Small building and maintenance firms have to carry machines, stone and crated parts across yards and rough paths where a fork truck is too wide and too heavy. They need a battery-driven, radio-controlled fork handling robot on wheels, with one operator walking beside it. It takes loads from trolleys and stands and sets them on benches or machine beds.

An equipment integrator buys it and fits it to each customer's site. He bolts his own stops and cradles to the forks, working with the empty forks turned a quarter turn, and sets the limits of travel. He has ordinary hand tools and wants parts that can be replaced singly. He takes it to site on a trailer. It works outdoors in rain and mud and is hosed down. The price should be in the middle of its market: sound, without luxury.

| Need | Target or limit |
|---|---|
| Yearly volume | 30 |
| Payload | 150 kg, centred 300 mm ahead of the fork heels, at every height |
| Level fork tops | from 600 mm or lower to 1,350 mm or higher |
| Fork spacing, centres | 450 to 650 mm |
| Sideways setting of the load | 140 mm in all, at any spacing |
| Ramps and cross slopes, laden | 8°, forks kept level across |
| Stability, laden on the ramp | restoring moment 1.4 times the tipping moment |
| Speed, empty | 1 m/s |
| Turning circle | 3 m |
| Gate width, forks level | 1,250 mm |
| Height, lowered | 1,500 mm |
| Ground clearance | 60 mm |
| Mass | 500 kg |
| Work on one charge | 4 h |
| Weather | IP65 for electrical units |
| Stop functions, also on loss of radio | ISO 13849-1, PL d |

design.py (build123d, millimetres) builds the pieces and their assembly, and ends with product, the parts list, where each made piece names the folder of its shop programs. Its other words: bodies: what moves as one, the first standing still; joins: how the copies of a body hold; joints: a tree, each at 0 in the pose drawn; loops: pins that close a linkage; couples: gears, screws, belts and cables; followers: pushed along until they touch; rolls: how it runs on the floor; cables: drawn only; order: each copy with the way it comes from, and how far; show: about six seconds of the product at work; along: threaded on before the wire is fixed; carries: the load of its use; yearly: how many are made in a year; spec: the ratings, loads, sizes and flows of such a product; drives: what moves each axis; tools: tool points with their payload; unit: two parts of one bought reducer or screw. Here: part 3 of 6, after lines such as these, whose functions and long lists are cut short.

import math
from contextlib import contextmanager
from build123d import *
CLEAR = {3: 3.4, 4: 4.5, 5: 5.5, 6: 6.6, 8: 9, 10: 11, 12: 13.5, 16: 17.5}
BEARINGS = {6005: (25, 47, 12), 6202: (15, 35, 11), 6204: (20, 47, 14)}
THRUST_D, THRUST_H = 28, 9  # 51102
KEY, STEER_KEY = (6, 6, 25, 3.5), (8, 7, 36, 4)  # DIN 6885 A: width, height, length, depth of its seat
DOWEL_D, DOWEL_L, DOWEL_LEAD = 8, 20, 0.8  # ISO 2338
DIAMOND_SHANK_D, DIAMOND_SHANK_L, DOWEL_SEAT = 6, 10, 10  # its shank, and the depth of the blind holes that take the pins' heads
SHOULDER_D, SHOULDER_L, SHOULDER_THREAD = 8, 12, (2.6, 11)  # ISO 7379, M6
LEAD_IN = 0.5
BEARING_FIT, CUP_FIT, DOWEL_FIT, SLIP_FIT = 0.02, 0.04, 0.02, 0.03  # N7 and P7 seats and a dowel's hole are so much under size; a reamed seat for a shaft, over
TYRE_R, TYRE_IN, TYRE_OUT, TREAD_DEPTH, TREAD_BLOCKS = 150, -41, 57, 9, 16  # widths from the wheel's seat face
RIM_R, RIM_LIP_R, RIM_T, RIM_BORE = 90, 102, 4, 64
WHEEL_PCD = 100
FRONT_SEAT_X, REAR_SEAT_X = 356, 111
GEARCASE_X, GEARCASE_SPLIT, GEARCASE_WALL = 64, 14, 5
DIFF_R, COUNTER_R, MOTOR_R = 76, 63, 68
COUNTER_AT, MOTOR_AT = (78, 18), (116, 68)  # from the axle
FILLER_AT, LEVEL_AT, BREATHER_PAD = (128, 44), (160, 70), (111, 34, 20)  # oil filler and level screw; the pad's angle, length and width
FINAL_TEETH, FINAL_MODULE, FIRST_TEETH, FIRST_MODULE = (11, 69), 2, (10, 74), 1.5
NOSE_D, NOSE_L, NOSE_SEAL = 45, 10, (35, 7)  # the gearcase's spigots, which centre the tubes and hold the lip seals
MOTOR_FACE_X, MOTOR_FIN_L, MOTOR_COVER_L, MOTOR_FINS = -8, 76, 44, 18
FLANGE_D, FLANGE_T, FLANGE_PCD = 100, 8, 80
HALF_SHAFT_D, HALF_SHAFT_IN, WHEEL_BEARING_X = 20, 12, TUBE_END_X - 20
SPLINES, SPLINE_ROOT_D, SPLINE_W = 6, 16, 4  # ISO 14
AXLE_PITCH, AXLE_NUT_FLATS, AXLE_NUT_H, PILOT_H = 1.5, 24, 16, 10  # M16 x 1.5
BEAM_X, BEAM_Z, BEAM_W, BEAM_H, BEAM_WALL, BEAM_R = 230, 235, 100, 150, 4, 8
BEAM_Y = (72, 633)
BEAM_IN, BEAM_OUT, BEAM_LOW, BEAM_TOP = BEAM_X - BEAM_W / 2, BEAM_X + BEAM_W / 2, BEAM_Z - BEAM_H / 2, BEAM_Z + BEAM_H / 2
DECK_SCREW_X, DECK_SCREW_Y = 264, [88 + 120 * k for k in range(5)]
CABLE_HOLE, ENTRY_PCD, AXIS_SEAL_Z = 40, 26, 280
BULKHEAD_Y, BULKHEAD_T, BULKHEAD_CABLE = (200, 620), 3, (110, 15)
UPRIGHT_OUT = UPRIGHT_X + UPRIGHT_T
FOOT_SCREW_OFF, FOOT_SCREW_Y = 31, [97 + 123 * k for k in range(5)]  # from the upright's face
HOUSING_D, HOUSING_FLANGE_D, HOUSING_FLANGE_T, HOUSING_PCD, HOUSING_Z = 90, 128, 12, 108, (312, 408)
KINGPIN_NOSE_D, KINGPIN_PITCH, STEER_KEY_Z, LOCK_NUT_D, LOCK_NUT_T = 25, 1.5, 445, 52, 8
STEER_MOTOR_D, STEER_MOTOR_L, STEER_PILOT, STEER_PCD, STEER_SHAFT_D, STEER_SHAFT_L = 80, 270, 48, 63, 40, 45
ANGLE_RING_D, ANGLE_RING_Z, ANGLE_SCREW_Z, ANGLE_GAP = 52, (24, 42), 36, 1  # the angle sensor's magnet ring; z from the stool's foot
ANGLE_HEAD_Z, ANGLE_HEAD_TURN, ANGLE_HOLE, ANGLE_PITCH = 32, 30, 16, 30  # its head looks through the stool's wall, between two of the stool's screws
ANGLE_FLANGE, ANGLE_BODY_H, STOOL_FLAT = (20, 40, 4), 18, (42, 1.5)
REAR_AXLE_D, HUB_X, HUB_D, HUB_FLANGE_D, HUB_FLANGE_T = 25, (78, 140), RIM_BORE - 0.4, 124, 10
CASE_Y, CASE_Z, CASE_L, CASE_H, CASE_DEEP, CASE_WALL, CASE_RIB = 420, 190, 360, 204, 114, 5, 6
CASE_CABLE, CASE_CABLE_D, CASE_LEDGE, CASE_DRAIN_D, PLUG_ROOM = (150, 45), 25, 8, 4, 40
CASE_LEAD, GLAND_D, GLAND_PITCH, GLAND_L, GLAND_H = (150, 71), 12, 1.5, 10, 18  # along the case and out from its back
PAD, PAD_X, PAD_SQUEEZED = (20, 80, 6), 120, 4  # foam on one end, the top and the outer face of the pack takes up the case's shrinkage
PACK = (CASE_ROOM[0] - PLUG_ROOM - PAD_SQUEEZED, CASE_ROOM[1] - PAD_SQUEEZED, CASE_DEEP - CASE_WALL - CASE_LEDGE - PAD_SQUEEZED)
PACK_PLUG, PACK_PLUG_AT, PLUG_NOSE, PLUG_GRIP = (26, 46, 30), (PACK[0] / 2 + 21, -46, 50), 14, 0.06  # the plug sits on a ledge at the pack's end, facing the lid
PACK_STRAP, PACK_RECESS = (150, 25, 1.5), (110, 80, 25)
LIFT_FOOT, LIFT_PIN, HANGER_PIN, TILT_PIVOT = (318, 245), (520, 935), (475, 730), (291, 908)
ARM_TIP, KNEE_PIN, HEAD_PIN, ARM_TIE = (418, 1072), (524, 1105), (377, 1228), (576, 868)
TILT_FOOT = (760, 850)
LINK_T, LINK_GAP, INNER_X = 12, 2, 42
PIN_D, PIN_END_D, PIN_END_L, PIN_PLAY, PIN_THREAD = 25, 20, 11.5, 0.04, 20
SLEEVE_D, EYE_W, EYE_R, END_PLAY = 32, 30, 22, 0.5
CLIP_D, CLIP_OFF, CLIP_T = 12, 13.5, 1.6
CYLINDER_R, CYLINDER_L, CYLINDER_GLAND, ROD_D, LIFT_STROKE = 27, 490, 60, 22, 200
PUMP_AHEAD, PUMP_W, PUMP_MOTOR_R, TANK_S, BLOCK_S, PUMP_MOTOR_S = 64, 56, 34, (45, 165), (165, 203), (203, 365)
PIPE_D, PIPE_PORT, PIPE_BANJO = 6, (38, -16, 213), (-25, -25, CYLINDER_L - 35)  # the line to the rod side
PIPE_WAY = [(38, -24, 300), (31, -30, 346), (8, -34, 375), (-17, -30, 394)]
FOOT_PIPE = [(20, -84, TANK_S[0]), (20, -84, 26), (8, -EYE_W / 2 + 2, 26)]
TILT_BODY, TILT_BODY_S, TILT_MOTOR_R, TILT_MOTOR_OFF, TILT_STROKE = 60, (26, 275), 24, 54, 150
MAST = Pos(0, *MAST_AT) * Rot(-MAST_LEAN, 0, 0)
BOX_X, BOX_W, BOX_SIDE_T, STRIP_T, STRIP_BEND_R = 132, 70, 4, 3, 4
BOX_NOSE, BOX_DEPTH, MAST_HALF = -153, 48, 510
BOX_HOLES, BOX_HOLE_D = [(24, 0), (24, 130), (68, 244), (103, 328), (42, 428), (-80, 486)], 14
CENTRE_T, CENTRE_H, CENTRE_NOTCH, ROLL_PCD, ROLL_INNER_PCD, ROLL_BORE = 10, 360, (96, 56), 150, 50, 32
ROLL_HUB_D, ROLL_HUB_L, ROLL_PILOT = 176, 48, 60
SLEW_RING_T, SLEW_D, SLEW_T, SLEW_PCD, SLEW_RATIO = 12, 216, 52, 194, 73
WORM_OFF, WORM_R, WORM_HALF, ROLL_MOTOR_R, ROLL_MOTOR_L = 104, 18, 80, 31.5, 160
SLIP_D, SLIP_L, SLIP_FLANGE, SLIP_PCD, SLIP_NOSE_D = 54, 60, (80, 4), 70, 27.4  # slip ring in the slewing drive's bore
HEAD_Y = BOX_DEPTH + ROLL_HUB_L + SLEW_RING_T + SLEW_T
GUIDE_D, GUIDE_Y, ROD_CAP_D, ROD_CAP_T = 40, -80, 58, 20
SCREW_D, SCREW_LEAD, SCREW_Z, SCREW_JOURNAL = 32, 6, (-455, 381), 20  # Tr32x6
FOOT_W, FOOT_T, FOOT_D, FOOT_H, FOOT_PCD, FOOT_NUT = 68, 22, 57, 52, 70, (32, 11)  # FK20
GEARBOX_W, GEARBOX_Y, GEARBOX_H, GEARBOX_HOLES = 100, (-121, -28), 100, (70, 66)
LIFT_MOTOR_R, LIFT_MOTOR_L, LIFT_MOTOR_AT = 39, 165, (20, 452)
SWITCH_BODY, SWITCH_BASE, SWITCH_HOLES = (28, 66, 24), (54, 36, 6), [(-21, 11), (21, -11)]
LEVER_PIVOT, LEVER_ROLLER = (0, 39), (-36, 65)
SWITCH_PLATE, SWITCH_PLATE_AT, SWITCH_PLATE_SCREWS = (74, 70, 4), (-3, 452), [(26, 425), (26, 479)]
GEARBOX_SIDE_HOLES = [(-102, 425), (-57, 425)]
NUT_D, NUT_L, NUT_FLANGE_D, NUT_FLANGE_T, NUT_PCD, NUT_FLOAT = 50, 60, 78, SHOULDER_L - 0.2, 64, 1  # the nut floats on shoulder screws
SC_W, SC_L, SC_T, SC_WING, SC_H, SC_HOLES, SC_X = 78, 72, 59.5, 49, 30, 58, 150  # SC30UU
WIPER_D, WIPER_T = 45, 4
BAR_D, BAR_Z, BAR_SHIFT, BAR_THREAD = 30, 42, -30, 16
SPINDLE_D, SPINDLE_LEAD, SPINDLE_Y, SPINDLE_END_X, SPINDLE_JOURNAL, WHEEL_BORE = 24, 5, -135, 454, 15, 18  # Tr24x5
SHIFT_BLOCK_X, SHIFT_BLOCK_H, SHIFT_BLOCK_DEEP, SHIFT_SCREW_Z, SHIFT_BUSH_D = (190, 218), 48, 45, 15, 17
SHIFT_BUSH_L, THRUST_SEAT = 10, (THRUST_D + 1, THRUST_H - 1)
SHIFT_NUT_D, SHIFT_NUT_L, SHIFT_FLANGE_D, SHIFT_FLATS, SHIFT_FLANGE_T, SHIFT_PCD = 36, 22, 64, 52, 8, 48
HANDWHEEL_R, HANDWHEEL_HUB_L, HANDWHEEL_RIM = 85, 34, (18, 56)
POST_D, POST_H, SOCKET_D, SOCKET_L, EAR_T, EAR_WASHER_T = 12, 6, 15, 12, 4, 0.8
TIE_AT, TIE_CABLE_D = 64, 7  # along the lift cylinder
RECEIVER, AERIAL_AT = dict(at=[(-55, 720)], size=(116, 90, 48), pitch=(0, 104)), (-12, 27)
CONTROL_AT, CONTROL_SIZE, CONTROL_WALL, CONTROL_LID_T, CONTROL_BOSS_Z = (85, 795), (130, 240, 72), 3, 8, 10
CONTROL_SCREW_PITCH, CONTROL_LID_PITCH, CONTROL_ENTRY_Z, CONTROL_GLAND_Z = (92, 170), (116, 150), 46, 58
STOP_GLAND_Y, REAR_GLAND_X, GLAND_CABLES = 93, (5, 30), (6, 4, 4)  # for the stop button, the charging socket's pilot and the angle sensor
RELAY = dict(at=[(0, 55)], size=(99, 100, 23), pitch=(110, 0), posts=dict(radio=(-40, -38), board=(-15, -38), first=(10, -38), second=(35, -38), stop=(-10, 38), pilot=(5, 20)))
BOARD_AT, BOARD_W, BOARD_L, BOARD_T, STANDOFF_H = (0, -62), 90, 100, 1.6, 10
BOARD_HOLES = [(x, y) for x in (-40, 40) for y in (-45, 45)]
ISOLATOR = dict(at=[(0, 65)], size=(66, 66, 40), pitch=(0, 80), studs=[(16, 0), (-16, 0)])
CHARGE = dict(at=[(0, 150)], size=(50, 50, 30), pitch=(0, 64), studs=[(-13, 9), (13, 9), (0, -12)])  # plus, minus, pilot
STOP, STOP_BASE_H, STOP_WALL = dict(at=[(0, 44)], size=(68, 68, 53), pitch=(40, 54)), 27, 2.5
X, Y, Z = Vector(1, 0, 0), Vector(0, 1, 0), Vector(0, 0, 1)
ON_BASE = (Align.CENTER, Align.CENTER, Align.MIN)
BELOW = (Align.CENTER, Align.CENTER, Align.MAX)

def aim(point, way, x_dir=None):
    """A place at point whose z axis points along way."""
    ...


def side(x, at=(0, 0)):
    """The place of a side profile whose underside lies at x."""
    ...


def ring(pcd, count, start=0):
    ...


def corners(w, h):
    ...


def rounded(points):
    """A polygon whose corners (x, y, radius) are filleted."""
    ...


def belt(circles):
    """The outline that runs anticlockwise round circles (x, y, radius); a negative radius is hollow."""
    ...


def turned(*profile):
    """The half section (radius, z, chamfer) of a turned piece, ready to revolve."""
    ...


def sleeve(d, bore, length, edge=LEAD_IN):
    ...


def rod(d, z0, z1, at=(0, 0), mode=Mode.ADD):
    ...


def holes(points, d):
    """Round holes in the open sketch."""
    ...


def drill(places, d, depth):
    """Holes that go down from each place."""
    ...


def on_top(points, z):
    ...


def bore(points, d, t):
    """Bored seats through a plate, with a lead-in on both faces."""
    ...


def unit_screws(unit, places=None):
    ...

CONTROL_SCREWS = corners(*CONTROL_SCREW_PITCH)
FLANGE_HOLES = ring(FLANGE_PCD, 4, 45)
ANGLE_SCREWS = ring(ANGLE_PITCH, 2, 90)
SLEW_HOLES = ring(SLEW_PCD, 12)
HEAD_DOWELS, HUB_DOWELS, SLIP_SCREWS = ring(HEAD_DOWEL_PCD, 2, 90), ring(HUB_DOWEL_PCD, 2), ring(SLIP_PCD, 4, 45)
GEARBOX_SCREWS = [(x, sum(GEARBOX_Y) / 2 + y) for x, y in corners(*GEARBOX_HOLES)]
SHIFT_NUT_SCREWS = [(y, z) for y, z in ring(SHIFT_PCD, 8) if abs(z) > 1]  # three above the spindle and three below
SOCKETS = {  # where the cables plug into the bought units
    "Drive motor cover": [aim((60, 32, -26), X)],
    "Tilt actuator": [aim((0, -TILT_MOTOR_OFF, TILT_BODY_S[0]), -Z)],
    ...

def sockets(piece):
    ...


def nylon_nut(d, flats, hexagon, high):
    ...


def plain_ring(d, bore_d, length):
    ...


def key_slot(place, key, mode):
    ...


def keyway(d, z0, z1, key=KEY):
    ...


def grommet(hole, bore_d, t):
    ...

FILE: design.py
def gland(bore_d):
    """With a bore it grips a cable; without, it is a blanking plug."""
    with BuildPart() as part:
        with BuildSketch():
            RegularPolygon(7.5, 6, major_radius=False)
        extrude(amount=4)
        rod(GLAND_D, -GLAND_L, 0)
        if bore_d:
            revolve(turned((0, 4), (7, 4), (7, GLAND_H, 3), (0, GLAND_H)), Axis.Z)
            rod(bore_d, -GLAND_L, GLAND_H, mode=Mode.SUBTRACT)
    return part.part


def make_gland_nut():
    with BuildPart() as nut:
        with BuildSketch():
            RegularPolygon(7.5, 6, major_radius=False)
            Circle(GLAND_D / 2, mode=Mode.SUBTRACT)
        extrude(amount=4)
    return nut.part


def make_roll_grommet():
    return grommet(ROLL_BORE, ROLL_BORE - 5, CENTRE_T)


def make_beam_grommet():
    return grommet(CASE_CABLE_D, CASE_CABLE_D - 5, BEAM_WALL)


def make_mast_grommet():
    return grommet(BOX_HOLE_D, BOX_HOLE_D - 5, BOX_SIDE_T)

def p_clip(d, off):
    """Its tab lies on z = 0, round the screw; the cables run along x."""
    r = d / 2
    with BuildPart() as clip:
        with BuildSketch(Plane.YZ):
            with Locations((-off, r + 2)):
                Circle(r + 2)
            with Locations((-off, 0)):
                Rectangle(off + 6, CLIP_T, align=Align.MIN)
            holes([(-off, r + 2)], d + 0.4)
        extrude(amount=6, both=True)
        drill([Pos(0, 0, CLIP_T)], CLEAR[5], CLIP_T)
    return clip.part


def make_standoff():
    with BuildPart() as post:
        with BuildSketch():
            RegularPolygon(2.75, 6, major_radius=False)
        extrude(amount=STANDOFF_H)
        rod(3, -6, 0)
        rod(3, STANDOFF_H - 7, STANDOFF_H, mode=Mode.SUBTRACT)
    return post.part


def make_star_knob():
    """DIN 6336, 32 with an M6 x 20 stud."""
    with BuildPart() as knob:
        with BuildSketch(Plane.XY.offset(10)) as star:
            Circle(16)
            with PolarLocations(18, 7):
                Circle(4.8, mode=Mode.SUBTRACT)
            fillet(star.vertices(), 1.9)
        extrude(amount=11)
        rod(12, 0, 10)
        rod(6, -20, 0)
    return knob.part


SC_ENDS = [aim((0, s * SC_L / 2, SC_H), Y * s) for s in (1, -1)]


def make_housed_bush():
    """SC30 block; its PTFE-lined sleeve rocks half a degree to follow the shaft. Its seat lies on z = 0, the shaft runs along y."""
    with BuildPart() as block:
        with BuildSketch(Plane.XZ):
            Polygon((-SC_W / 2, 0), (SC_W / 2, 0), (SC_W / 2, SC_WING), (20.25, SC_WING), (15.75, SC_T), (-15.75, SC_T), (-20.25, SC_WING), (-SC_W / 2, SC_WING), align=None)
        extrude(amount=SC_L / 2, both=True)
        drill(SC_ENDS, WIPER_D, WIPER_T)
        drill(SC_ENDS, 39, 5)
        with Locations(SC_ENDS[0] * Pos(0, 0, 5 - SC_L)):
            bore([(0, 0)], BAR_D + 0.04, SC_L - 10)
        drill(on_top(corners(SC_HOLES, SC_HOLES), SC_WING), 7, SC_WING)
        drill(on_top(corners(SC_HOLES, SC_HOLES), 18), 8, 18)
    return block.part


def make_bush_wiper():
    """One lies in each end of a housed bush; its lip faces out."""
    r, lip = WIPER_D / 2, BAR_D / 2 + 0.02
    with BuildPart() as wiper:
        revolve(turned((lip + 1, -WIPER_T), (r, -WIPER_T), (r, 0, LEAD_IN), (lip + 4, 0), (lip + 3, -1.5), (lip + 1, 0), (lip, 0), (lip, -1)), Axis.Z)
    return wiper.part


# ================================================================ wheels: z outward from the seat face
def make_tyre():
    middle, half, root = (TYRE_IN + TYRE_OUT) / 2, (TYRE_OUT - TYRE_IN) / 2, TYRE_R - TREAD_DEPTH
    along = math.pi * TYRE_R / TREAD_BLOCKS - 4
    wall = [(RIM_R, half - 6), (RIM_LIP_R, half - 6), (RIM_LIP_R, half - 3), (RIM_LIP_R + 6, half - 3), (RIM_LIP_R + 7, half - 1), (root - 14, half - 1), (root - 13, half - 3), (root, half - 5, 4)]
    with BuildPart() as tyre:
        revolve(turned(*[(r, middle - z, *c) for r, z, *c in wall], *[(r, middle + z, *c) for r, z, *c in wall[::-1]]), Axis.Z)
        for s in (1, -1):  # the blocks of the two rows take turns
            block = rounded([(0, -5 * s, 5), (along, 13 * s, 4), (along - 4, (half + 1) * s), (4 - along, (half + 1) * s), (-along, 13 * s, 4)])
            places = [Rot(0, 0, 360 * (k + s / 4) / TREAD_BLOCKS) * Pos(root - 12, 0, middle) * Plane.YZ.location for k in range(TREAD_BLOCKS)]
            add([Solid.extrude(place * block, place.z_axis.direction * 25) for place in places])
        crown = rounded([(RIM_R - 1, TYRE_IN), (TYRE_R - 3, TYRE_IN, 12), (TYRE_R + 0.4, middle, 200), (TYRE_R - 3, TYRE_OUT, 12), (RIM_R - 1, TYRE_OUT)])
        revolve(Plane.XZ * crown, Axis.Z, mode=Mode.INTERSECT)
    return tyre.part


def make_rim():
    well, low, high = RIM_R - RIM_T, TYRE_IN + 6, TYRE_OUT - 6
    with BuildPart() as rim:
        revolve(turned((RIM_BORE / 2, 0), (well, 0), (well, low - RIM_T, 3), (RIM_LIP_R, low - RIM_T, 1), (RIM_LIP_R, low), (RIM_R, low), (RIM_R, high), (RIM_LIP_R, high), (RIM_LIP_R, high + RIM_T, 1),
                       (well, high + RIM_T, 3), (well, 24), (well - 8, 18), (well - 8, RIM_T, 6), (RIM_BORE / 2, RIM_T)), Axis.Z)
        drill(on_top(ring(WHEEL_PCD, 4, 45), RIM_T), CLEAR[10], RIM_T)
    return rim.part


# ================================================================ transaxle: sketched as (y, z) from the axle, its z along x
GEAR_ROOM, DIFF_HALF, DIFF_SHELL_R, BULGE_R = (-3, 48), 32, 40, 60
DIFF_END, NOSE_END = GEAR_ROOM[1] + BEARINGS[6005][2], GEARCASE_X + NOSE_L
DIFF_BEARING_Z = (-DIFF_END, GEAR_ROOM[1])
SMALL_BEARINGS = [(*COUNTER_AT, GEAR_ROOM[0]), (*COUNTER_AT, GEAR_ROOM[1]), (*MOTOR_AT, MOTOR_FACE_X), (*MOTOR_AT, MOTOR_FACE_X - MOTOR_FIN_L - 16)]
CASE_LUGS = [(DIFF_R * math.cos(math.radians(a)), DIFF_R * math.sin(math.radians(a))) for a in (100, 150, 195, 245, 290)] + [(52, 97), (90, 131), (160, 121), (182, 45), (118, -33)]


def case_outline(less):
    return belt([(0, 0, DIFF_R - less), (*COUNTER_AT, COUNTER_R + 3 - less), (*MOTOR_AT, MOTOR_R - less), (14, 130, -50 - less)])


def hollow_gearcase():
    extrude(Pos(0, 0, GEAR_ROOM[0]) * case_outline(GEARCASE_WALL), amount=GEAR_ROOM[1] - GEAR_ROOM[0], dir=Z, mode=Mode.SUBTRACT)
    rod(2 * DIFF_SHELL_R + 8, -GEAR_ROOM[1] + 6, 0, mode=Mode.SUBTRACT)
    rod(BEARINGS[6005][1], -DIFF_END, DIFF_END, mode=Mode.SUBTRACT)
    rod(NOSE_SEAL[0], -NOSE_END, NOSE_END, mode=Mode.SUBTRACT)
    drill([aim((x, y, s * GEARCASE_X), Z * s) for s in (1, -1) for x, y in FLANGE_HOLES], 8, 15)


def nose_and_seam(s):
    revolve(turned((0, s * GEARCASE_X), (NOSE_D / 2 - SLIP_FIT / 2, s * GEARCASE_X), (NOSE_D / 2 - SLIP_FIT / 2, s * NOSE_END, LEAD_IN), (0, s * NOSE_END)), Axis.Z)
    extrude(Pos(0, 0, GEARCASE_SPLIT) * case_outline(-3), amount=5, dir=Z * s)


def make_gearcase_left():
    with BuildPart() as case:
        extrude(Pos(0, 0, MOTOR_FACE_X) * case_outline(0), amount=GEARCASE_SPLIT - MOTOR_FACE_X, dir=Z)
        revolve(turned((0, -GEARCASE_X), (FLANGE_D / 2 + 2, -GEARCASE_X), (FLANGE_D / 2 + 2, 8 - GEARCASE_X), (BULGE_R - 4, 22 - GEARCASE_X), (BULGE_R + 5, MOTOR_FACE_X), (0, MOTOR_FACE_X)), Axis.Z)
        with Locations(*on_top(CASE_LUGS, GEARCASE_SPLIT)):
            Cylinder(8, 20, align=BELOW)
        nose_and_seam(-1)
        hollow_gearcase()
        for x, y, z in (SMALL_BEARINGS[0], SMALL_BEARINGS[2]):
            rod(BEARINGS[6202][1] + 8, GEAR_ROOM[0], z + BEARINGS[6202][2], (x, y))
            rod(BEARINGS[6202][1], z, GEARCASE_SPLIT, (x, y), Mode.SUBTRACT)
    return case.part


def make_gearcase_right():
    wall = GEAR_ROOM[1] + GEARCASE_WALL
    with BuildPart() as case:
        extrude(Pos(0, 0, GEARCASE_SPLIT) * case_outline(0), amount=wall - GEARCASE_SPLIT, dir=Z)
        fillet(case.faces().sort_by(Axis.Z)[-1].edges(), 9)
        rod(FLANGE_D + 4, wall, GEARCASE_X)
        rod(BEARINGS[6202][1] + 12, wall, GEARCASE_X - 1, COUNTER_AT)
        with Locations(*on_top(CASE_LUGS, GEARCASE_SPLIT)):
            Cylinder(8, 12, align=ON_BASE)
            Cylinder(5, 18, align=ON_BASE)  # bolt heads
        for at, d, high in ((FILLER_AT, 28, 8), (LEVEL_AT, 14, 2)):  # bosses with their screw plugs
            rod(d, wall, wall + high, at)
            with BuildSketch(Plane.XY.offset(wall + high)):
                with Locations(at):
                    RegularPolygon(d / 3, 6)
            extrude(amount=5)
        angle, length, width = BREATHER_PAD
        with Locations(Rot(0, 0, angle) * Pos(DIFF_R, 0, GEARCASE_SPLIT)):
            Box(10, length, width, align=ON_BASE)
        with Locations(*[Pos(*COUNTER_AT, wall) * Rot(0, 0, a) for a in (-25, 25, 100)]):  # ribs
            Box(52, 5, 5, align=(Align.MIN, Align.CENTER, Align.MIN))
        for s, d, high in ((1, 12, 14), (-1, 16, 6)):  # breather and drain plug
            with Locations(aim((0, s * (DIFF_R - 2), GEARCASE_SPLIT + 20), Y * s)):
                Cylinder(d / 2, high + 2, align=ON_BASE)
        nose_and_seam(1)
        hollow_gearcase()
        rod(BEARINGS[6202][1], GEAR_ROOM[1], GEAR_ROOM[1] + BEARINGS[6202][2], COUNTER_AT, Mode.SUBTRACT)
    return case.part


def make_axle_seal():
    """It comes in the gearcase's spigot and keeps the oil out of the tube; its lip faces the gears."""
    (d, t), shaft = NOSE_SEAL, HALF_SHAFT_D / 2
    with BuildPart() as seal:
        revolve(turned((shaft + 0.6, t), (d / 2, t), (d / 2, 0, 0.8), (d / 2 - 2, 0), (d / 2 - 2, t - 2), (shaft + 3, t - 2), (shaft + 3, 2), (shaft, 2), (shaft, 3)), Axis.Z)
    return seal.part


def make_drive_motor():
    """Finned housing with the stator in it; z from its face."""
    with BuildPart() as motor:
        with BuildSketch():
            Circle(MOTOR_R - 6)
            with PolarLocations(MOTOR_R - 4, MOTOR_FINS):
                Rectangle(8, 13)
            Circle(36, mode=Mode.SUBTRACT)
        extrude(amount=-MOTOR_FIN_L)
    return motor.part


def make_drive_motor_cover():
    """End shield, with the Hall sensors and the spring-applied brake."""
    d, seat = BEARINGS[6202][:2]
    with BuildPart() as cover:
        rod(2 * MOTOR_R + 1, -MOTOR_COVER_L, 0)
        fillet(cover.edges().sort_by(Axis.Z)[0], 10)
        sockets("Drive motor cover")
        rod(seat, -16, 0, mode=Mode.SUBTRACT)
        rod(d + 0.2, -30, 0, mode=Mode.SUBTRACT)
    return cover.part


def pitch_d(teeth, module):
    """Teeth are drawn as their pitch cylinder."""
    return teeth * module - 0.4


def make_drive_rotor():
    with BuildPart() as rotor:
        rod(BEARINGS[6202][0], MOTOR_FACE_X - MOTOR_FIN_L - 29, DIFF_HALF + 1)
        rod(71, MOTOR_FACE_X - MOTOR_FIN_L + 1, MOTOR_FACE_X - 1)
        rod(pitch_d(FIRST_TEETH[0], FIRST_MODULE), DIFF_HALF + 1, GEAR_ROOM[1] - 1)
    return rotor.part


def make_countershaft():
    with BuildPart() as shaft:
        rod(BEARINGS[6202][0], GEAR_ROOM[0] + 1, GEAR_ROOM[1] + 10)
        rod(pitch_d(FINAL_TEETH[0], FINAL_MODULE), GEAR_ROOM[0] + BEARINGS[6202][2] + 0.2, GEAR_ROOM[1] - 0.2)
        rod(pitch_d(FIRST_TEETH[1], FIRST_MODULE), DIFF_HALF + 2, GEAR_ROOM[1] - 2)
    return shaft.part


def make_differential():
    """Case with the final wheel, the cross pin and its two bevel pinions."""
    with BuildPart() as case:
        rod(2 * DIFF_SHELL_R, -DIFF_HALF, DIFF_HALF)
        rod(pitch_d(FINAL_TEETH[1], FINAL_MODULE), 12, DIFF_HALF - 2)
        rod(32, 0.2 - GEAR_ROOM[1], GEAR_ROOM[1] - 0.2)
        rod(BEARINGS[6005][0], 0.5 - DIFF_END, DIFF_END - 0.5)
        rod(2 * DIFF_SHELL_R - 16, 5 - DIFF_HALF, DIFF_HALF - 5, mode=Mode.SUBTRACT)
        rod(HALF_SHAFT_D + 0.1, -GEARCASE_X, GEARCASE_X, mode=Mode.SUBTRACT)
        Cylinder(6, 2 * DIFF_SHELL_R - 8, rotation=(90, 0, 0))
        with Locations(*[aim((0, s * 18, 0), Y * s) for s in (1, -1)]):
            Cone(12, 18, 9, align=ON_BASE)
    return case.part


def spline(z0, z1, play=0):
    with BuildPart() as teeth:
        with BuildSketch(Plane.XY.offset(z0)):
            for k in range(SPLINES // 2):
                Rectangle(2 * HALF_SHAFT_D, SPLINE_W + play, rotation=360 * k / SPLINES)
            Circle((SPLINE_ROOT_D + play) / 2)
            Circle((HALF_SHAFT_D + play) / 2, mode=Mode.INTERSECT)
        extrude(amount=z1 - z0)
    return teeth.part


def make_side_gear():
    with BuildPart() as gear:
        revolve(turned((0, HALF_SHAFT_IN), (17.5, HALF_SHAFT_IN), (26.5, 18), (24, DIFF_HALF - 5.1), (0, DIFF_HALF - 5.1)), Axis.Z)
        add(spline(0, DIFF_HALF, 0.04), mode=Mode.SUBTRACT)
    return gear.part


def whole_bearing(number):
    d, outside, width = BEARINGS[number]
    return plain_ring(outside, d + 0.04, width)


HUB_NOSE = WHEEL_BEARING_X + BEARINGS[6204][2] - FRONT_SEAT_X
AXLE_END = PILOT_H + AXLE_NUT_H + 2


def make_half_shaft():
    """Splined at both ends; its nut clamps hub and bearing against the collar. z from the wheel's seat."""
    r, collar, inner = HALF_SHAFT_D / 2, WHEEL_BEARING_X - FRONT_SEAT_X, DIFF_HALF - FRONT_SEAT_X
    with BuildPart() as shaft:
        revolve(turned((0, inner), (r, inner), (r, collar - 6), (r + 3, collar - 6, 1), (r + 3, collar), (r + 0.005, collar), (r + 0.005, HUB_NOSE - 1), (SPLINE_ROOT_D / 2, HUB_NOSE - 1),
                       (SPLINE_ROOT_D / 2, AXLE_END, 1), (0, AXLE_END)), Axis.Z)
        add(spline(HALF_SHAFT_IN - FRONT_SEAT_X, inner))
        add(spline(HUB_NOSE - 1, PILOT_H - 3))
    return shaft.part


def make_front_hub():
    """Without a brake: the motor's brake holds the robot."""
    nose, edge = HALF_SHAFT_D / 2 + 3.5, HUB_FLANGE_D / 2
    with BuildPart() as hub:
        revolve(turned((0, HUB_NOSE), (nose, HUB_NOSE), (nose, -HUB_FLANGE_T), (edge, -HUB_FLANGE_T, 1), (edge, 0, 1), (HUB_D / 2, 0), (HUB_D / 2, PILOT_H, 1), (0, PILOT_H)), Axis.Z)
        add(spline(HUB_NOSE, PILOT_H, 0.04), mode=Mode.SUBTRACT)
        drill(on_top(ring(WHEEL_PCD, 4, 45), 0), 10, HUB_FLANGE_T)
    return hub.part


def make_axle_nut():
    with BuildPart() as nut:
        add(nylon_nut(SPLINE_ROOT_D, AXLE_NUT_FLATS, AXLE_NUT_H - 4, AXLE_NUT_H))
        revolve(sleeve(34.5, SPLINE_ROOT_D, 2.5, 0), Axis.Z)
    return nut.part


# ================================================================ actuators and gear motors
LIFT_LENGTH, TILT_LENGTH = math.dist(LIFT_FOOT, LIFT_PIN), math.dist(TILT_FOOT, KNEE_PIN)


def eye(at, neck):
    """A pin eye across x, with a neck that runs along z."""
    with Locations((0, 0, at)):
        Cylinder(EYE_R, EYE_W, rotation=(0, 90, 0))
        Box(EYE_W, EYE_W, abs(neck), align=ON_BASE if neck > 0 else BELOW)
        Cylinder(PIN_D / 2 + 0.03, EYE_W, rotation=(0, 90, 0), mode=Mode.SUBTRACT)


def make_lift_cylinder():
    x, y, s = PIPE_PORT
    with BuildPart() as barrel:
        eye(0, 32)
        rod(2 * CYLINDER_R, 32, CYLINDER_L)
        rod(2 * CYLINDER_R + 6, CYLINDER_L - CYLINDER_GLAND, CYLINDER_L)
        with BuildSketch(Plane.XY.offset(s)):  # port boss
            add(belt([(0, 0, 8), (x, y, 8)]))
        extrude(amount=-16)
        rod(40, CYLINDER_L - LIFT_STROKE - 45, CYLINDER_L - 20, mode=Mode.SUBTRACT)
        rod(ROD_D + 0.06, CYLINDER_L - 20, CYLINDER_L, mode=Mode.SUBTRACT)
    return barrel.part


def make_rod_pipe():
    """From its union on the port boss, over the pump motor, to a banjo on the gland."""
    (x, y, s), banjo = PIPE_PORT, Vector(PIPE_BANJO)
    with BuildPart() as pipe:
        with BuildLine():
            Spline((x, y, s + 20), *PIPE_WAY, banjo - Z * 25, tangents=(Z, Z))
        with BuildSketch(Plane((x, y, s + 20))):
            Circle(PIPE_D / 2)
        sweep()
        with BuildSketch(Plane(PIPE_PORT)):
            RegularPolygon(6, 6, major_radius=False)
        extrude(amount=21)
        rod(PIPE_D + 2, banjo.Z - 26, banjo.Z, PIPE_BANJO[:2])
        with Locations(aim(banjo, (banjo.X, banjo.Y, 0))):
            Cylinder(7, 20)
        add(make_lift_cylinder(), mode=Mode.SUBTRACT)
    return pipe.part


def make_foot_pipe():
    with BuildPart() as pipe:
        with BuildLine():
            FilletPolyline(*FOOT_PIPE, radius=2 * PIPE_D)
        with BuildSketch(Plane(FOOT_PIPE[0])):
            Circle(PIPE_D / 2)
        sweep()
        add(make_lift_cylinder(), mode=Mode.SUBTRACT)
    return pipe.part


def make_lift_rod():
    piston = CYLINDER_L - 20 - 21
    with BuildPart() as part:
        rod(ROD_D, piston, LIFT_LENGTH - 30)
        rod(39.94, piston - 25, piston)
        rod(EYE_W, LIFT_LENGTH - 50, LIFT_LENGTH - 20)
        eye(LIFT_LENGTH, -20)
    return part.part


def pump_box(width, ahead, span, r):
    return Pos(0, 0, span[0]) * rounded([(-width / 2, -ahead, r), (width / 2, -ahead, r), (width / 2, -CYLINDER_R, 1), (-width / 2, -CYLINDER_R, 1)])


def make_oil_tank():
    with BuildPart() as tank:
        extrude(pump_box(PUMP_W, PUMP_AHEAD + 28, TANK_S, 7), amount=TANK_S[1] - TANK_S[0], dir=Z)
        for s in (1, -1):  # a tie rod lies in each front corner
            with Locations((s * PUMP_W / 2, -PUMP_AHEAD - 28, sum(TANK_S) / 2)):
                Box(18, 18, TANK_S[1] - TANK_S[0] - 12, mode=Mode.SUBTRACT)
            rod(5, *TANK_S, (s * (PUMP_W / 2 - 4), -PUMP_AHEAD - 24))
    return tank.part


def make_pump_block():
    with BuildPart() as block:
        extrude(pump_box(PUMP_W + 10, PUMP_AHEAD + 36, BLOCK_S, 2), amount=BLOCK_S[1] - BLOCK_S[0], dir=Z)
        valves = [aim((x, -PUMP_AHEAD - 36, sum(BLOCK_S) / 2 + z), -Y) for x, z in ((-20, 3), (-2, -4), (18, 5))]
        drill(valves, 11, 3)
        with Locations(aim((PUMP_W / 2 + 5, -PUMP_AHEAD, sum(BLOCK_S) / 2), X)):
            Cylinder(9, 6, align=ON_BASE)
        for x in (-PUMP_W / 2, PUMP_W / 2):  # tie bolts
            rod(7, BLOCK_S[0] - 5, BLOCK_S[1] + 5, (x, -PUMP_AHEAD - 31))
    return block.part


def make_pump_motor():
    with BuildPart() as motor:
        rod(2 * PUMP_MOTOR_R, *PUMP_MOTOR_S, (0, -PUMP_AHEAD))
        fillet(motor.edges().sort_by(Axis.Z)[-1], 5)
    return motor.part


def make_pump_gland():
    with BuildPart() as part:
        with BuildSketch():
            RegularPolygon(SOCKET_D / 2, 6, major_radius=False)
        extrude(amount=4)
        revolve(turned((0, 4), (7, 4), (7, SOCKET_L + 4, 2), (0, SOCKET_L + 4)), Axis.Z)
        rod(TIE_CABLE_D, 0, SOCKET_L + 4, mode=Mode.SUBTRACT)
    return part.part


TIED_CABLE_X, PUMP_GLAND = CYLINDER_R + TIE_CABLE_D / 2, Pos(-12, -PUMP_AHEAD - 14, PUMP_MOTOR_S[1])


def make_cable_tie():
    """Round barrel and tank; it holds the pump's cable off the edge of the deck."""
    x, ahead = PUMP_W / 2, PUMP_AHEAD + 28
    bundle = [(TIED_CABLE_X, 0, TIE_CABLE_D / 2), (0, 0, CYLINDER_R), (1 - x, -CYLINDER_R - 1, 1), (7 - x, 7 - ahead, 7), (x - 7, 7 - ahead, 7)]
    with BuildPart() as tie:
        with BuildSketch():
            add(belt([(u, v, r + 1.3) for u, v, r in bundle]))
            add(belt(bundle), mode=Mode.SUBTRACT)
        extrude(amount=2.4, both=True)
        with Locations((0, CYLINDER_R + 0.5)):
            Box(8, 5.6, 7.9, align=(Align.CENTER, Align.MIN, Align.CENTER))
    return tie.part


def make_tilt_actuator():
    low, high = TILT_BODY_S
    with BuildPart() as case:
        eye(0, low)
        with BuildSketch(Plane.XY.offset(low)):
            RectangleRounded(TILT_BODY, TILT_BODY, 5)
        extrude(amount=high - low)
        with BuildSketch(Plane.XY.offset(low)):  # gear housing
            add(belt([(0, 0, TILT_BODY / 2 - 2), (0, -TILT_MOTOR_OFF, TILT_MOTOR_R + 1)]))
        extrude(amount=40)
        rod(2 * TILT_MOTOR_R, low, low + 140, (0, -TILT_MOTOR_OFF - 0.5))
        sockets("Tilt actuator")
        rod(PIN_D + 0.06, low + 45, high, mode=Mode.SUBTRACT)
    return case.part


def make_tilt_rod():
    with BuildPart() as part:
        rod(PIN_D, TILT_LENGTH - TILT_STROKE - 80, TILT_LENGTH - 20)
        eye(TILT_LENGTH, -24)
    return part.part


def make_steering_motor():
    """Slip clutch, planetary gearhead, motor, brake and encoder; z from its face."""
    with BuildPart() as motor:
        rod(STEER_PILOT - 0.04, -3, 0)
        rod(STEER_MOTOR_D, 0, 110)
        for k in range(7):
            revolve(turned(*[(STEER_MOTOR_D / 2 - u, 30 + 10 * k + v) for u, v in ((3, 0), (-1, 0), (-1, 5), (3, 5))]), Axis.Z, mode=Mode.SUBTRACT)
        rod(STEER_MOTOR_D - 4, 110, STEER_MOTOR_L - 45)
        rod(STEER_MOTOR_D - 18, STEER_MOTOR_L - 45, STEER_MOTOR_L)
        sockets("Steering motor")
        rod(STEER_SHAFT_D + 0.06, -3, 30, mode=Mode.SUBTRACT)
        rod(STEER_PILOT + 0.06, 15, 30, mode=Mode.SUBTRACT)
        drill([aim((x, y, 0), -Z) for x, y in ring(STEER_PCD, 6)], 6, 14)
    return motor.part


def make_steering_shaft():
    """Hollow, with a keyway: the kingpin finds its own depth in it."""
    with BuildPart() as shaft:
        revolve(turned((KINGPIN_NOSE_D / 2 + 0.01, -STEER_SHAFT_L, LEAD_IN), (STEER_SHAFT_D / 2, -STEER_SHAFT_L, 1), (STEER_SHAFT_D / 2, 15.03), (STEER_PILOT / 2, 15.03), (STEER_PILOT / 2, 29.97),
                       (0, 29.97), (0, 0), (KINGPIN_NOSE_D / 2 + 0.01, 0)), Axis.Z)
        keyway(KINGPIN_NOSE_D, -STEER_SHAFT_L, 0, STEER_KEY)
    return shaft.part


ANGLE_SCREW = aim((ANGLE_RING_D / 2, 0, ANGLE_SCREW_Z), X)


def make_angle_ring():
    """It sits on the keyed shaft, on the wheels' side of the slip clutch."""
    low, high = ANGLE_RING_Z
    with BuildPart() as part:
        revolve(Pos(0, 0, low) * sleeve(ANGLE_RING_D, STEER_SHAFT_D + SLIP_FIT, high - low), Axis.Z)
        drill([ANGLE_SCREW], 4, ANGLE_RING_D / 4)
    return part.part


def make_angle_sensor():
    """Its flange lies on z = 0."""
    w, long, t = ANGLE_FLANGE
    with BuildPart() as head:
        with BuildSketch():
            RectangleRounded(w, long, 4)
            holes(ANGLE_SCREWS, CLEAR[4])
        extrude(amount=t)
        rod(ANGLE_HOLE - 0.2, ANGLE_RING_D / 2 + ANGLE_GAP + STOOL_FLAT[1] - HOUSING_D / 2, 0)
        rod(w - 1, t, ANGLE_BODY_H)
        sockets("Angle sensor")
    return head.part


WORM_AT, WHEEL_R, RACE_R = (0, -WORM_OFF, SLEW_RING_T + SLEW_T / 2), WORM_OFF - WORM_R, 55
SLEW_THREADS = [(x, y) for x, y in SLEW_HOLES if y > SLEW_T / 2 - WORM_OFF]  # all but those at the worm


def make_slew_housing():
    """z runs back from the face of the turning ring; the worm lies on top."""
    back = SLEW_RING_T + SLEW_T
    with BuildPart() as housing:
        rod(SLEW_D, SLEW_RING_T + 0.5, back)
        with Locations(aim(WORM_AT, X)):
            Cylinder(SLEW_T / 2 - 1, 2 * WORM_HALF)
            Cylinder(WORM_R + 1, 80, mode=Mode.SUBTRACT)
            Cylinder(8.03, 2 * WORM_HALF - 16, mode=Mode.SUBTRACT)
        revolve(turned((RACE_R, 0), (WHEEL_R + 0.5, 0), (WHEEL_R + 0.5, back - 12), (RACE_R, back - 12)), Axis.Z, mode=Mode.SUBTRACT)
        rod(ROLL_PILOT, 0, back, mode=Mode.SUBTRACT)
        drill(on_top(SLEW_THREADS, back), 8, 16)
        drill(on_top(HEAD_DOWELS, back), DOWEL_D + SLIP_FIT, DOWEL_SEAT)
    return housing.part


def make_slew_ring():
    """The turning ring with the worm wheel; the ball race is its bore."""
    top = SLEW_RING_T + SLEW_T - 12.05
    with BuildPart() as wheel:
        revolve(turned((ROLL_PILOT / 2, 0, LEAD_IN), (ROLL_HUB_D / 2, 0, 1), (ROLL_HUB_D / 2, SLEW_RING_T), (WHEEL_R - 0.2, SLEW_RING_T), (WHEEL_R - 0.2, top), (RACE_R + 0.03, top), (RACE_R + 0.03, SLEW_RING_T), (ROLL_PILOT / 2, SLEW_RING_T)), Axis.Z)
        drill([aim((x, y, 0), -Z) for x, y in ring(ROLL_PCD, 8)], 8, 18)
    return wheel.part


def make_slew_worm():
    with BuildPart() as worm:
        Cylinder(8, 2 * WORM_HALF - 16.2)
        Cylinder(WORM_R, 79.8)
    return worm.part


def make_roll_motor():
    """Planetary gearhead, motor, brake and encoder."""
    with BuildPart() as motor:
        rod(SLEW_T - 2, 0, 55)
        rod(2 * ROLL_MOTOR_R, 55, ROLL_MOTOR_L)
        chamfer(motor.edges().sort_by(Axis.Z)[-1], 3)
        sockets("Roll motor")
    return motor.part


SLIP_REACH = HEAD_Y + LINK_T - BOX_DEPTH + CENTRE_T + 2  # from its flange to the front of the grommet that turns it


def make_slip_ring():
    """The stator; its flange lies on z = 0, on the back of the head plate."""
    with BuildPart() as stator:
        with BuildSketch():
            Circle(SLIP_FLANGE[0] / 2)
            holes(SLIP_SCREWS, CLEAR[4])
        extrude(amount=SLIP_FLANGE[1])
        revolve(turned((0, 0), (SLIP_D / 2, 0), (SLIP_D / 2, -SLIP_L, 1), (0, -SLIP_L)), Axis.Z)
        sockets("Slip ring")
        rod(SLIP_NOSE_D + 0.06, -SLIP_L, -6, mode=Mode.SUBTRACT)
        rod(40.06, 8 - SLIP_L, -6, mode=Mode.SUBTRACT)
    return stator.part


def make_slip_rotor():
    with BuildPart() as rotor:
        revolve(turned((0, -SLIP_REACH), (SLIP_NOSE_D / 2, -SLIP_REACH, 1), (SLIP_NOSE_D / 2, 8.03 - SLIP_L), (20, 8.03 - SLIP_L), (20, -6.03), (0, -6.03)), Axis.Z)
    return rotor.part


LIFT_WHEEL_Z = (LIFT_MOTOR_AT[1] - 10, LIFT_MOTOR_AT[1] + 10)


def make_lift_gearbox():
    """Worm gearbox, in the mast's coordinates."""
    with BuildPart() as case:
        with Locations((0, sum(GEARBOX_Y) / 2, MAST_HALF)):
            Box(GEARBOX_W, GEARBOX_Y[1] - GEARBOX_Y[0], GEARBOX_H, align=BELOW)
        chamfer(case.edges().filter_by(Axis.Z), 2)
        rod(36.06, MAST_HALF - GEARBOX_H, MAST_HALF, (0, GUIDE_Y), Mode.SUBTRACT)
        rod(60.5, LIFT_WHEEL_Z[0] - 0.03, LIFT_WHEEL_Z[1] + 0.03, (0, GUIDE_Y), Mode.SUBTRACT)
        drill(on_top(GEARBOX_SCREWS, MAST_HALF), 8, 16)
        drill([aim((x, GEARBOX_Y[0], z), -Y) for x, z in SWITCH_PLATE_SCREWS], 5, 10)
        drill([aim((s * GEARBOX_W / 2, y, z), X * s) for s in (1, -1) for y, z in GEARBOX_SIDE_HOLES], 7, 10)
    return case.part


def make_lift_output():
    """The gearbox's hollow shaft, with its flanged hub; the screw floats in it."""
    low, under = SCREW_Z[1] + 2, MAST_HALF - GEARBOX_H - 0.5
    with BuildPart() as hub:
        revolve(turned((SCREW_JOURNAL / 2 + 0.01, low, LEAD_IN), (21, low, 1), (21, under - 9), (31, under - 9, 1), (31, under), (18, under), (18, MAST_HALF - 4), (SCREW_JOURNAL / 2 + 0.01, MAST_HALF - 4)), Axis.Z)
        with Locations(*on_top(ring(52, 6), under - 9)):
            Cylinder(3.5, 4, align=BELOW)
        with Locations((0, 0, LIFT_WHEEL_Z[0])):
            add(plain_ring(60, 36, LIFT_WHEEL_Z[1] - LIFT_WHEEL_Z[0]))
        keyway(SCREW_JOURNAL, low, MAST_HALF)
        drill([aim((0, -21, low + 7), -Y)], 5, 6)  # its set screw is left out, so that the screw floats
    return hub.part


def make_lift_motor():
    with BuildPart() as motor:
        rod(2 * LIFT_MOTOR_R - 20, 0, 14)
        rod(2 * LIFT_MOTOR_R, 14, LIFT_MOTOR_L - 60)
        rod(2 * LIFT_MOTOR_R - 4, LIFT_MOTOR_L - 60, LIFT_MOTOR_L - 58)
        rod(2 * LIFT_MOTOR_R, LIFT_MOTOR_L - 58, LIFT_MOTOR_L - 30)  # spring-applied brake
        rod(2 * LIFT_MOTOR_R - 22, LIFT_MOTOR_L - 30, LIFT_MOTOR_L)  # encoder
        sockets("Lift motor")
    return motor.part


def thread_flanks(d, lead, z0, z1):
    """A trapezoidal thread, drawn as rings"""
    r, root = d / 2, (d - lead) / 2
    turns = [z0 + lead * (k + 1) for k in range(int((z1 - z0) / lead) - 1)]
    return [(r, z0), *[(radius, z + lead * f) for z in turns for radius, f in ((r, -0.32), (root, -0.18), (root, 0.18), (r, 0.32))], (r, z1)]


LIFT_KEY = aim((SCREW_JOURNAL / 2 - KEY[3], 0, SCREW_Z[1] + 55), X, Y)
FOOT_NUT_Z = 2 - MAST_HALF
SPINDLE_KEY = aim((WHEEL_BORE / 2 - KEY[3], 0, SPINDLE_END_X + HANDWHEEL_HUB_L / 2), X, Y)
SPINDLE_X = (SHIFT_BLOCK_X[0] - THRUST_H + THRUST_SEAT[1] - 0.04, SHIFT_BLOCK_X[1] + THRUST_H - THRUST_SEAT[1], SPINDLE_END_X + HANDWHEEL_HUB_L - END_PLAY)


def make_lift_screw():
    r, top = SCREW_JOURNAL / 2, SCREW_Z[1] + 100
    with BuildPart() as screw:
        revolve(turned((0, FOOT_NUT_Z - 1), (r, FOOT_NUT_Z - 1, LEAD_IN), (r, SCREW_Z[0]), *thread_flanks(SCREW_D, SCREW_LEAD, *SCREW_Z), (r, SCREW_Z[1]), (r, top, LEAD_IN), (0, top)), Axis.Z)
        key_slot(LIFT_KEY, KEY, Mode.SUBTRACT)
    return screw.part


def flanged_nut(thread, d, length, flange_d, flange_t, screws, hole):
    """Bronze; the flange bears on z = 0 and the body goes up from it."""
    with BuildPart() as nut:
        revolve(turned((thread / 2, -flange_t), (flange_d / 2, -flange_t, 1), (flange_d / 2, 0), (d / 2 - 0.02, 0), (d / 2 - 0.02, length, 1), (thread / 2, length)), Axis.Z)
        drill(on_top(screws, 0), hole, flange_t)
    return nut.part

def make_lift_nut():
    return flanged_nut(SCREW_D, NUT_D, NUT_L - NUT_FLANGE_T, NUT_FLANGE_D, NUT_FLANGE_T, ring(NUT_PCD, 4, 45), SHOULDER_D + 2 * NUT_FLOAT)


def make_screw_foot():
    with BuildPart() as foot:
        with BuildSketch():
            RectangleRounded(FOOT_W, FOOT_W, 6)
            holes(ring(FOOT_PCD, 4, 45), CLEAR[6])
        extrude(amount=FOOT_T)
        rod(FOOT_D, FOOT_T, FOOT_H)
        rod(FOOT_NUT[0] + 8, 0, FOOT_NUT[1] + 3, mode=Mode.SUBTRACT)
        rod(30.06, 0, FOOT_H, mode=Mode.SUBTRACT)
        rod(36.1, FOOT_T - 4, FOOT_H - 6, mode=Mode.SUBTRACT)
    return foot.part


def make_foot_bearing():
    """The inner rings and spacers of the paired angular bearings."""
    with BuildPart() as rings:
        rod(30, FOOT_NUT_Z + FOOT_NUT[1] + MAST_HALF, SCREW_Z[0] + MAST_HALF)
        rod(36, FOOT_T - 3.97, FOOT_H - 6.03)
        rod(SCREW_JOURNAL, 0, 2 * FOOT_H, mode=Mode.SUBTRACT)
    return rings.part


def make_shift_spindle():
    low, shoulder, top = SPINDLE_X
    with BuildPart() as spindle:
        revolve(turned((0, low), (SPINDLE_JOURNAL / 2, low, LEAD_IN), (SPINDLE_JOURNAL / 2, shoulder), *thread_flanks(SPINDLE_D, SPINDLE_LEAD, shoulder, SPINDLE_END_X), (WHEEL_BORE / 2, SPINDLE_END_X), (WHEEL_BORE / 2, top, LEAD_IN), (0, top)), Axis.Z)
        drill([Pos(0, 0, top), aim((0, 0, low), -Z)], 8, 17)
        key_slot(SPINDLE_KEY, KEY, Mode.SUBTRACT)
    return spindle.part


def make_shift_nut():
    with BuildPart() as nut:
        add(flanged_nut(SPINDLE_D, SHIFT_NUT_D, SHIFT_NUT_L, SHIFT_FLANGE_D, SHIFT_FLANGE_T, SHIFT_NUT_SCREWS, CLEAR[5]))
        Box(SHIFT_FLATS, 2 * SHIFT_FLANGE_D, 4 * SHIFT_NUT_L, mode=Mode.INTERSECT)
    return nut.part


HANDLE_AT = (0, 20 - HANDWHEEL_R, HANDWHEEL_HUB_L)


def make_handwheel():
    """Two spokes; the handle lies folded along one."""
    low, high = HANDWHEEL_RIM
    with BuildPart() as wheel:
        revolve(Plane.XZ * rounded([(HANDWHEEL_R - 10, low, 3), (HANDWHEEL_R, low, 6), (HANDWHEEL_R, high, 6), (HANDWHEEL_R - 8, high, 2)]), Axis.Z)
        with Locations((0, 0, low + 2)):
            Box(46, 2 * HANDWHEEL_R - 16, HANDWHEEL_HUB_L - low - 2, align=ON_BASE)
        rod(44, 0, HANDWHEEL_HUB_L)
        rod(WHEEL_BORE + 0.02, 0, HANDWHEEL_HUB_L, mode=Mode.SUBTRACT)
        keyway(WHEEL_BORE, 0, HANDWHEEL_HUB_L)
        drill([Pos(*HANDLE_AT)], 8, 13)
    return wheel.part


def make_folding_handle():
    with BuildPart() as handle:
        rod(8, -11, 0)
        rod(16, 0, 20)
        with Locations(aim((0, -8, 19), Y)):
            Cylinder(10, 98, align=ON_BASE)
    return handle.part


# ================================================================ electrics
def make_limit_switch():
    (w, long, deep), base = SWITCH_BODY, SWITCH_BASE[2]
    with BuildPart() as switch:
        with BuildSketch():
            RectangleRounded(*SWITCH_BASE[:2], 3)
            holes(SWITCH_HOLES, CLEAR[4])
        extrude(amount=base)
        with BuildSketch(Plane.XY.offset(base)):
            RectangleRounded(w, long, 3)
        extrude(amount=deep)
        with Locations((*LEVER_PIVOT, base + 6)):
            Box(20, 12, deep - 9.1, align=ON_BASE)
        sockets("Limit switch")
        rod(6.06, base + 9, base + deep, LEVER_PIVOT, Mode.SUBTRACT)
    return switch.part


def make_switch_lever():
    top = SWITCH_BASE[2] + SWITCH_BODY[2]
    with BuildPart() as lever:
        with BuildSketch(Plane.XY.offset(top - 3)):
            add(belt([(*LEVER_PIVOT, 5), (*LEVER_ROLLER, 4)]))
        extrude(amount=3)
        rod(6, top - 14.9, top, LEVER_PIVOT)
        rod(14, top - 15, top - 3, LEVER_ROLLER)
    return lever.part


def boxed_unit(unit):
    """A case with two ears; its cooling fins, and a covered stud for each post."""
    (w, long, high), pitch, fins = unit["size"], unit["pitch"], unit.get("fins", 0)
    with BuildPart() as case:
        with BuildSketch():
            RectangleRounded(w, long, 4)
        extrude(amount=high)
        with BuildSketch():
            RectangleRounded(pitch[0] + 10 if pitch[0] else 24, pitch[1] + 10 if pitch[1] else 24, 3)
            holes(unit_screws(unit, [(0, 0)]), CLEAR[4])
        extrude(amount=EAR_T)
        if fins:
            with Locations((0, 0, high)):
                with GridLocations(w / (fins + 1), 0, fins, 1):
                    Box(w / (fins + 1) / 2, long, 8, align=BELOW, mode=Mode.SUBTRACT)
        for post in unit.get("posts", {}).values():
            rod(POST_D, high - 10, high + POST_H, post)
    return case.part


def make_radio_receiver():
    with BuildPart() as unit:
        add(boxed_unit(RECEIVER))
        sockets("Radio receiver")
    return unit.part


def make_aerial():
    with BuildPart() as aerial:
        revolve(turned((0, 0), (6, 0), (6, 14, 1), (4, 14), (3, 95, 1.5), (0, 95)), Axis.Z)
    return aerial.part


BOARD_POSTS, RELAY_SCREWS, CONTROL_LID_SCREWS = [(BOARD_AT[0] + x, BOARD_AT[1] + y) for x, y in BOARD_HOLES], unit_screws(RELAY), corners(*CONTROL_LID_PITCH)
CONTROL_ENTRY = aim((0, CONTROL_WALL - CONTROL_SIZE[1] / 2, CONTROL_ENTRY_Z), -Y, X)


def make_control_box():
    """With its pillars for the lid, bosses for board and relay, and three cable glands."""
    w, long, high = CONTROL_SIZE
    with BuildPart() as box:
        with BuildSketch():
            RectangleRounded(w, long, 6)
        extrude(amount=high)
        with BuildSketch(Plane.XY.offset(CONTROL_WALL)):
            RectangleRounded(w - 2 * CONTROL_WALL, long - 2 * CONTROL_WALL, 3)
        extrude(amount=high, mode=Mode.SUBTRACT)
        for points, d, top, hole, depth in ((CONTROL_SCREWS, 9, EAR_T, CLEAR[4], EAR_T), (BOARD_POSTS, 8, CONTROL_BOSS_Z, 3, 8), (RELAY_SCREWS, 10, CONTROL_BOSS_Z, 4, 8), (CONTROL_LID_SCREWS, 11, high, 4, 12)):
            with Locations(*points):
                Cylinder(d / 2, top, align=ON_BASE)
            drill(on_top(points, top), hole, depth)
        drill([CONTROL_ENTRY * Pos(0, 0, CONTROL_WALL)], CABLE_HOLE, CONTROL_WALL)
        sockets("Control box")
        for place, d in zip(SOCKETS["Control box"], GLAND_CABLES):
            drill([place * Pos(0, 0, SOCKET_L)], d, SOCKET_L + 4)
    return box.part


def make_control_lid():
    """Its gasket lies in a groove of the rim"""
    w, long, _ = CONTROL_SIZE
    with BuildPart() as lid:
        with BuildSketch():
            RectangleRounded(w, long, 6)
            holes(CONTROL_LID_SCREWS, CLEAR[4])
        extrude(amount=CONTROL_LID_T)
        with BuildSketch():
            RectangleRounded(w - 26, long - 2 * CONTROL_WALL, 3)
        extrude(amount=CONTROL_LID_T - CONTROL_WALL, mode=Mode.SUBTRACT)
    return lid.part


def switch_stem(play=0):
    """What a button or knob reaches into its switch with: a stem, and the contact carrier that keeps it there."""
    with BuildPart() as stem:
        rod(10 + play, -6, 0)
        rod(24 + play, -14, -6)
    return stem.part


def make_stop_box():
    """Screwed down from inside, with its cable gland."""
    w = STOP["size"][0]
    with BuildPart() as base:
        with BuildSketch():
            RectangleRounded(w, w, 5)
            holes(corners(*STOP["pitch"]), CLEAR[4])
        extrude(amount=STOP_BASE_H)
        sockets("Stop box")
        with BuildSketch(Plane.XY.offset(STOP_WALL)):
            RectangleRounded(w - 2 * STOP_WALL, w - 2 * STOP_WALL, 3)
        extrude(amount=STOP_BASE_H, mode=Mode.SUBTRACT)
    return base.part


RESET = aim((0, STOP["size"][1] / 2, (STOP_BASE_H + STOP["size"][2]) / 2 - 1), Y)


def make_stop_lid():
    w, _, high = STOP["size"]
    with BuildPart() as lid:
        with BuildSketch(Plane.XY.offset(STOP_BASE_H)):
            RectangleRounded(w, w, 5)
        extrude(amount=high - STOP_BASE_H)
        fillet(lid.edges().group_by(Axis.Z)[-1], 2)
        with Locations((0, 0, high)):
            add(switch_stem(0.1), mode=Mode.SUBTRACT)
        drill([RESET], 16, 12)
    return lid.part


def make_reset_button():
    with BuildPart() as button:
        revolve(turned((0, -12), (8, -12), (8, 0), (10, 0), (10, 5, 1), (7.5, 5), (7.5, 7, 1), (0, 7)), Axis.Z)
    return button.part


def make_stop_button():
    with BuildPart() as button:
        rod(29.5, 0, 20)
        rod(40, 20, 39)
        fillet(button.edges().sort_by(Axis.Z)[-1], 7)
        add(switch_stem())
    return button.part


def make_isolator():
    with BuildPart() as unit:
        add(boxed_unit(ISOLATOR))
        sockets("Isolator")
        with Locations((0, 0, ISOLATOR["size"][2])):
            add(switch_stem(0.1), mode=Mode.SUBTRACT)
    return unit.part


def make_isolator_knob():
    with BuildPart() as knob:
        rod(50, 0, 6)
        with BuildSketch(Plane.XY.offset(6)):
            SlotOverall(50, 14)
        extrude(amount=16, taper=5)
        add(switch_stem())
    return knob.part


def make_charge_socket():
    high = CHARGE["size"][2]
    with BuildPart() as unit:
        add(boxed_unit(CHARGE))
        rod(32, high, high + 14)  # screw cap
        sockets("Charge socket")
    return unit.part


def plug_nose(grip=0):
    """One corner is cut off, so that the plug fits one way only."""
    x, y = (PACK_PLUG[0] + grip) / 2 - 3, (PACK_PLUG[1] + grip) / 2 - 3
    with BuildPart() as nose:
        with BuildSketch():
            Polygon((-x, -y), (x, -y), (x, y - 6), (x - 6, y), (-x, y), align=None)
        extrude(amount=-PLUG_NOSE)
    return nose.part


def make_battery():
    """Its socket stands on a ledge at one end; a pull strap spans the finger recess in the face under the lid."""
    (x, y, z), deep = PACK_PLUG_AT, PACK[2]
    with BuildPart() as pack:
        Box(*PACK, align=ON_BASE)
        fillet(pack.edges().filter_by(Axis.Z), 5)
        with Locations((x + PACK_PLUG[0] / 2, y, z)):
            Box(PLUG_ROOM, PACK_PLUG[1] + 4, 2 * PLUG_NOSE, align=(Align.MAX, Align.CENTER, Align.MAX))
        with Locations((x, y, z)):
            add(plug_nose(), mode=Mode.SUBTRACT)
        with BuildSketch(Plane.XY.offset(deep)):
            RectangleRounded(*PACK_RECESS[:2], 15)
        extrude(amount=-PACK_RECESS[2], mode=Mode.SUBTRACT)
        with Locations((0, 0, deep)):
            Box(*PACK_STRAP, align=ON_BASE)
    return pack.part


def make_battery_plug():
    with BuildPart() as plug:
        Box(*PACK_PLUG, align=ON_BASE)
        fillet(plug.edges().filter_by(Axis.Z), 3)
        add(plug_nose(PLUG_GRIP))
    return plug.part


def make_battery_pad():
    """Drawn as it is before the case squeezes it by a third."""
    with BuildPart() as pad:
        Box(*PAD, align=ON_BASE)
    return pad.part


# ================================================================ build sheet: every copy's place, body and step
PLACES, BODIES, JOINS, STEPS = {}, {"frame": []}, [], [[]]
HANDS = (1, -1)
UP, BACK = Vector(MAST.z_axis.direction), Vector(MAST.y_axis.direction)


def listed(piece, body, place):
    PLACES.setdefault(piece, []).append(place)
    BODIES.setdefault(body, []).append(name := f"{piece}-{len(PLACES[piece])}")
    return name


def step(names, way, travel, then=()):
    """then: the further moves, on the way out, of what has to go round a corner."""
    moves = [[round(v, 5) + 0.0 for v in move] for move in (Vector(way) * travel, *then)]
    how = {"path": moves} if then else {"from": [round(v, 5) + 0.0 for v in way], "travel": travel}
    STEPS[-1].append({"put": names, **(how if STEPS[-1] else {})})


def fit(piece, body, place, way=None, travel=60, then=(), **joined):
    """One copy, which comes from way (its own z, if none is given); joined names the kind of join and its partners."""
    name = listed(piece, body, place)
    step([name], way or place.z_axis.direction, travel, then)
    JOINS.extend([name, other, kind] for kind, others in joined.items() for other in ([others] if isinstance(others, str) else others))
    return name


def fit_all(piece, body, places, travel=45, then=()):
    """Screws, nuts or washers that go in side by side."""
    names = [listed(piece, body, place) for place in places]
    step(names, places[0].z_axis.direction, travel, then)
    return names


def fit_unit(parts, way, travel):
    """The parts (piece, body, place) of one bought unit."""
    names = [listed(*part) for part in parts]
    step(names, way, travel)
    return names


def fit_bearing(number, place, outer_body, housing, inner_body, way=None):
    outer, inner = fit_unit([(f"Bearing {number} outer", outer_body, place), (f"Bearing {number} inner", inner_body, place)], way or place.z_axis.direction, 70)
    JOINS.append([outer, housing, "press"])
    return inner


def fit_dowels(body, plate, t, places):
    """A round dowel that locates and a diamond pin that clocks, both pressed into a plate t thick."""
    first, second = places
    fit("Dowel", body, first, travel=45, press=plate)
    fit("Diamond pin", body, aim(second.position, second.z_axis.direction, first.position - second.position) * Pos(0, 0, t), travel=45, press=plate)


@contextmanager
def aside(name, way, travel):
    """Built on the bench, then put in as one."""
    STEPS.append([])
    yield
    steps = STEPS.pop()
    first = not any("put" in s for s in STEPS[-1])
    STEPS[-1].append({"group": name, "steps": steps})
    step(["@" + name], way, travel) if not first else STEPS[-1].append({"put": ["@" + name]})


def out(s, x, at, frame=Pos()):
    """A place at (y, z) on side s whose z points outward."""
    return frame * aim((s * x, *at), X * s, Y)


def layer(s, x, t, at=(0, 0), frame=Pos()):
    """A side plate t thick whose inner face lies x from the middle."""
    return frame * side(x if s > 0 else -x - t, at)


def hand(s):
    return "right" if s > 0 else "left"


def case_place(s):
    return aim((s * BEAM_OUT, CASE_Y, CASE_Z), X * s, Y * s)


def axis_seal(k):
    return aim((0, BULKHEAD_Y[k] + BULKHEAD_T, AXIS_SEAL_Z), -Y, X)


def build_beam(s, welded_to=()):
    with aside(f"{hand(s)} beam", X * s, 60):
        beam = fit(f"Side beam {hand(s)}", "frame", Pos(s * BEAM_X, 0, BEAM_Z), weld=welded_to)
        for piece, x in (("Deck strip", DECK_SCREW_X), ("Gusset strip", UPRIGHT_OUT + FOOT_SCREW_OFF)):
            fit(piece, "frame", Pos(s * x, 0, BEAM_TOP - BEAM_WALL), Y, BEAM_Y[1], weld=beam)
    return beam
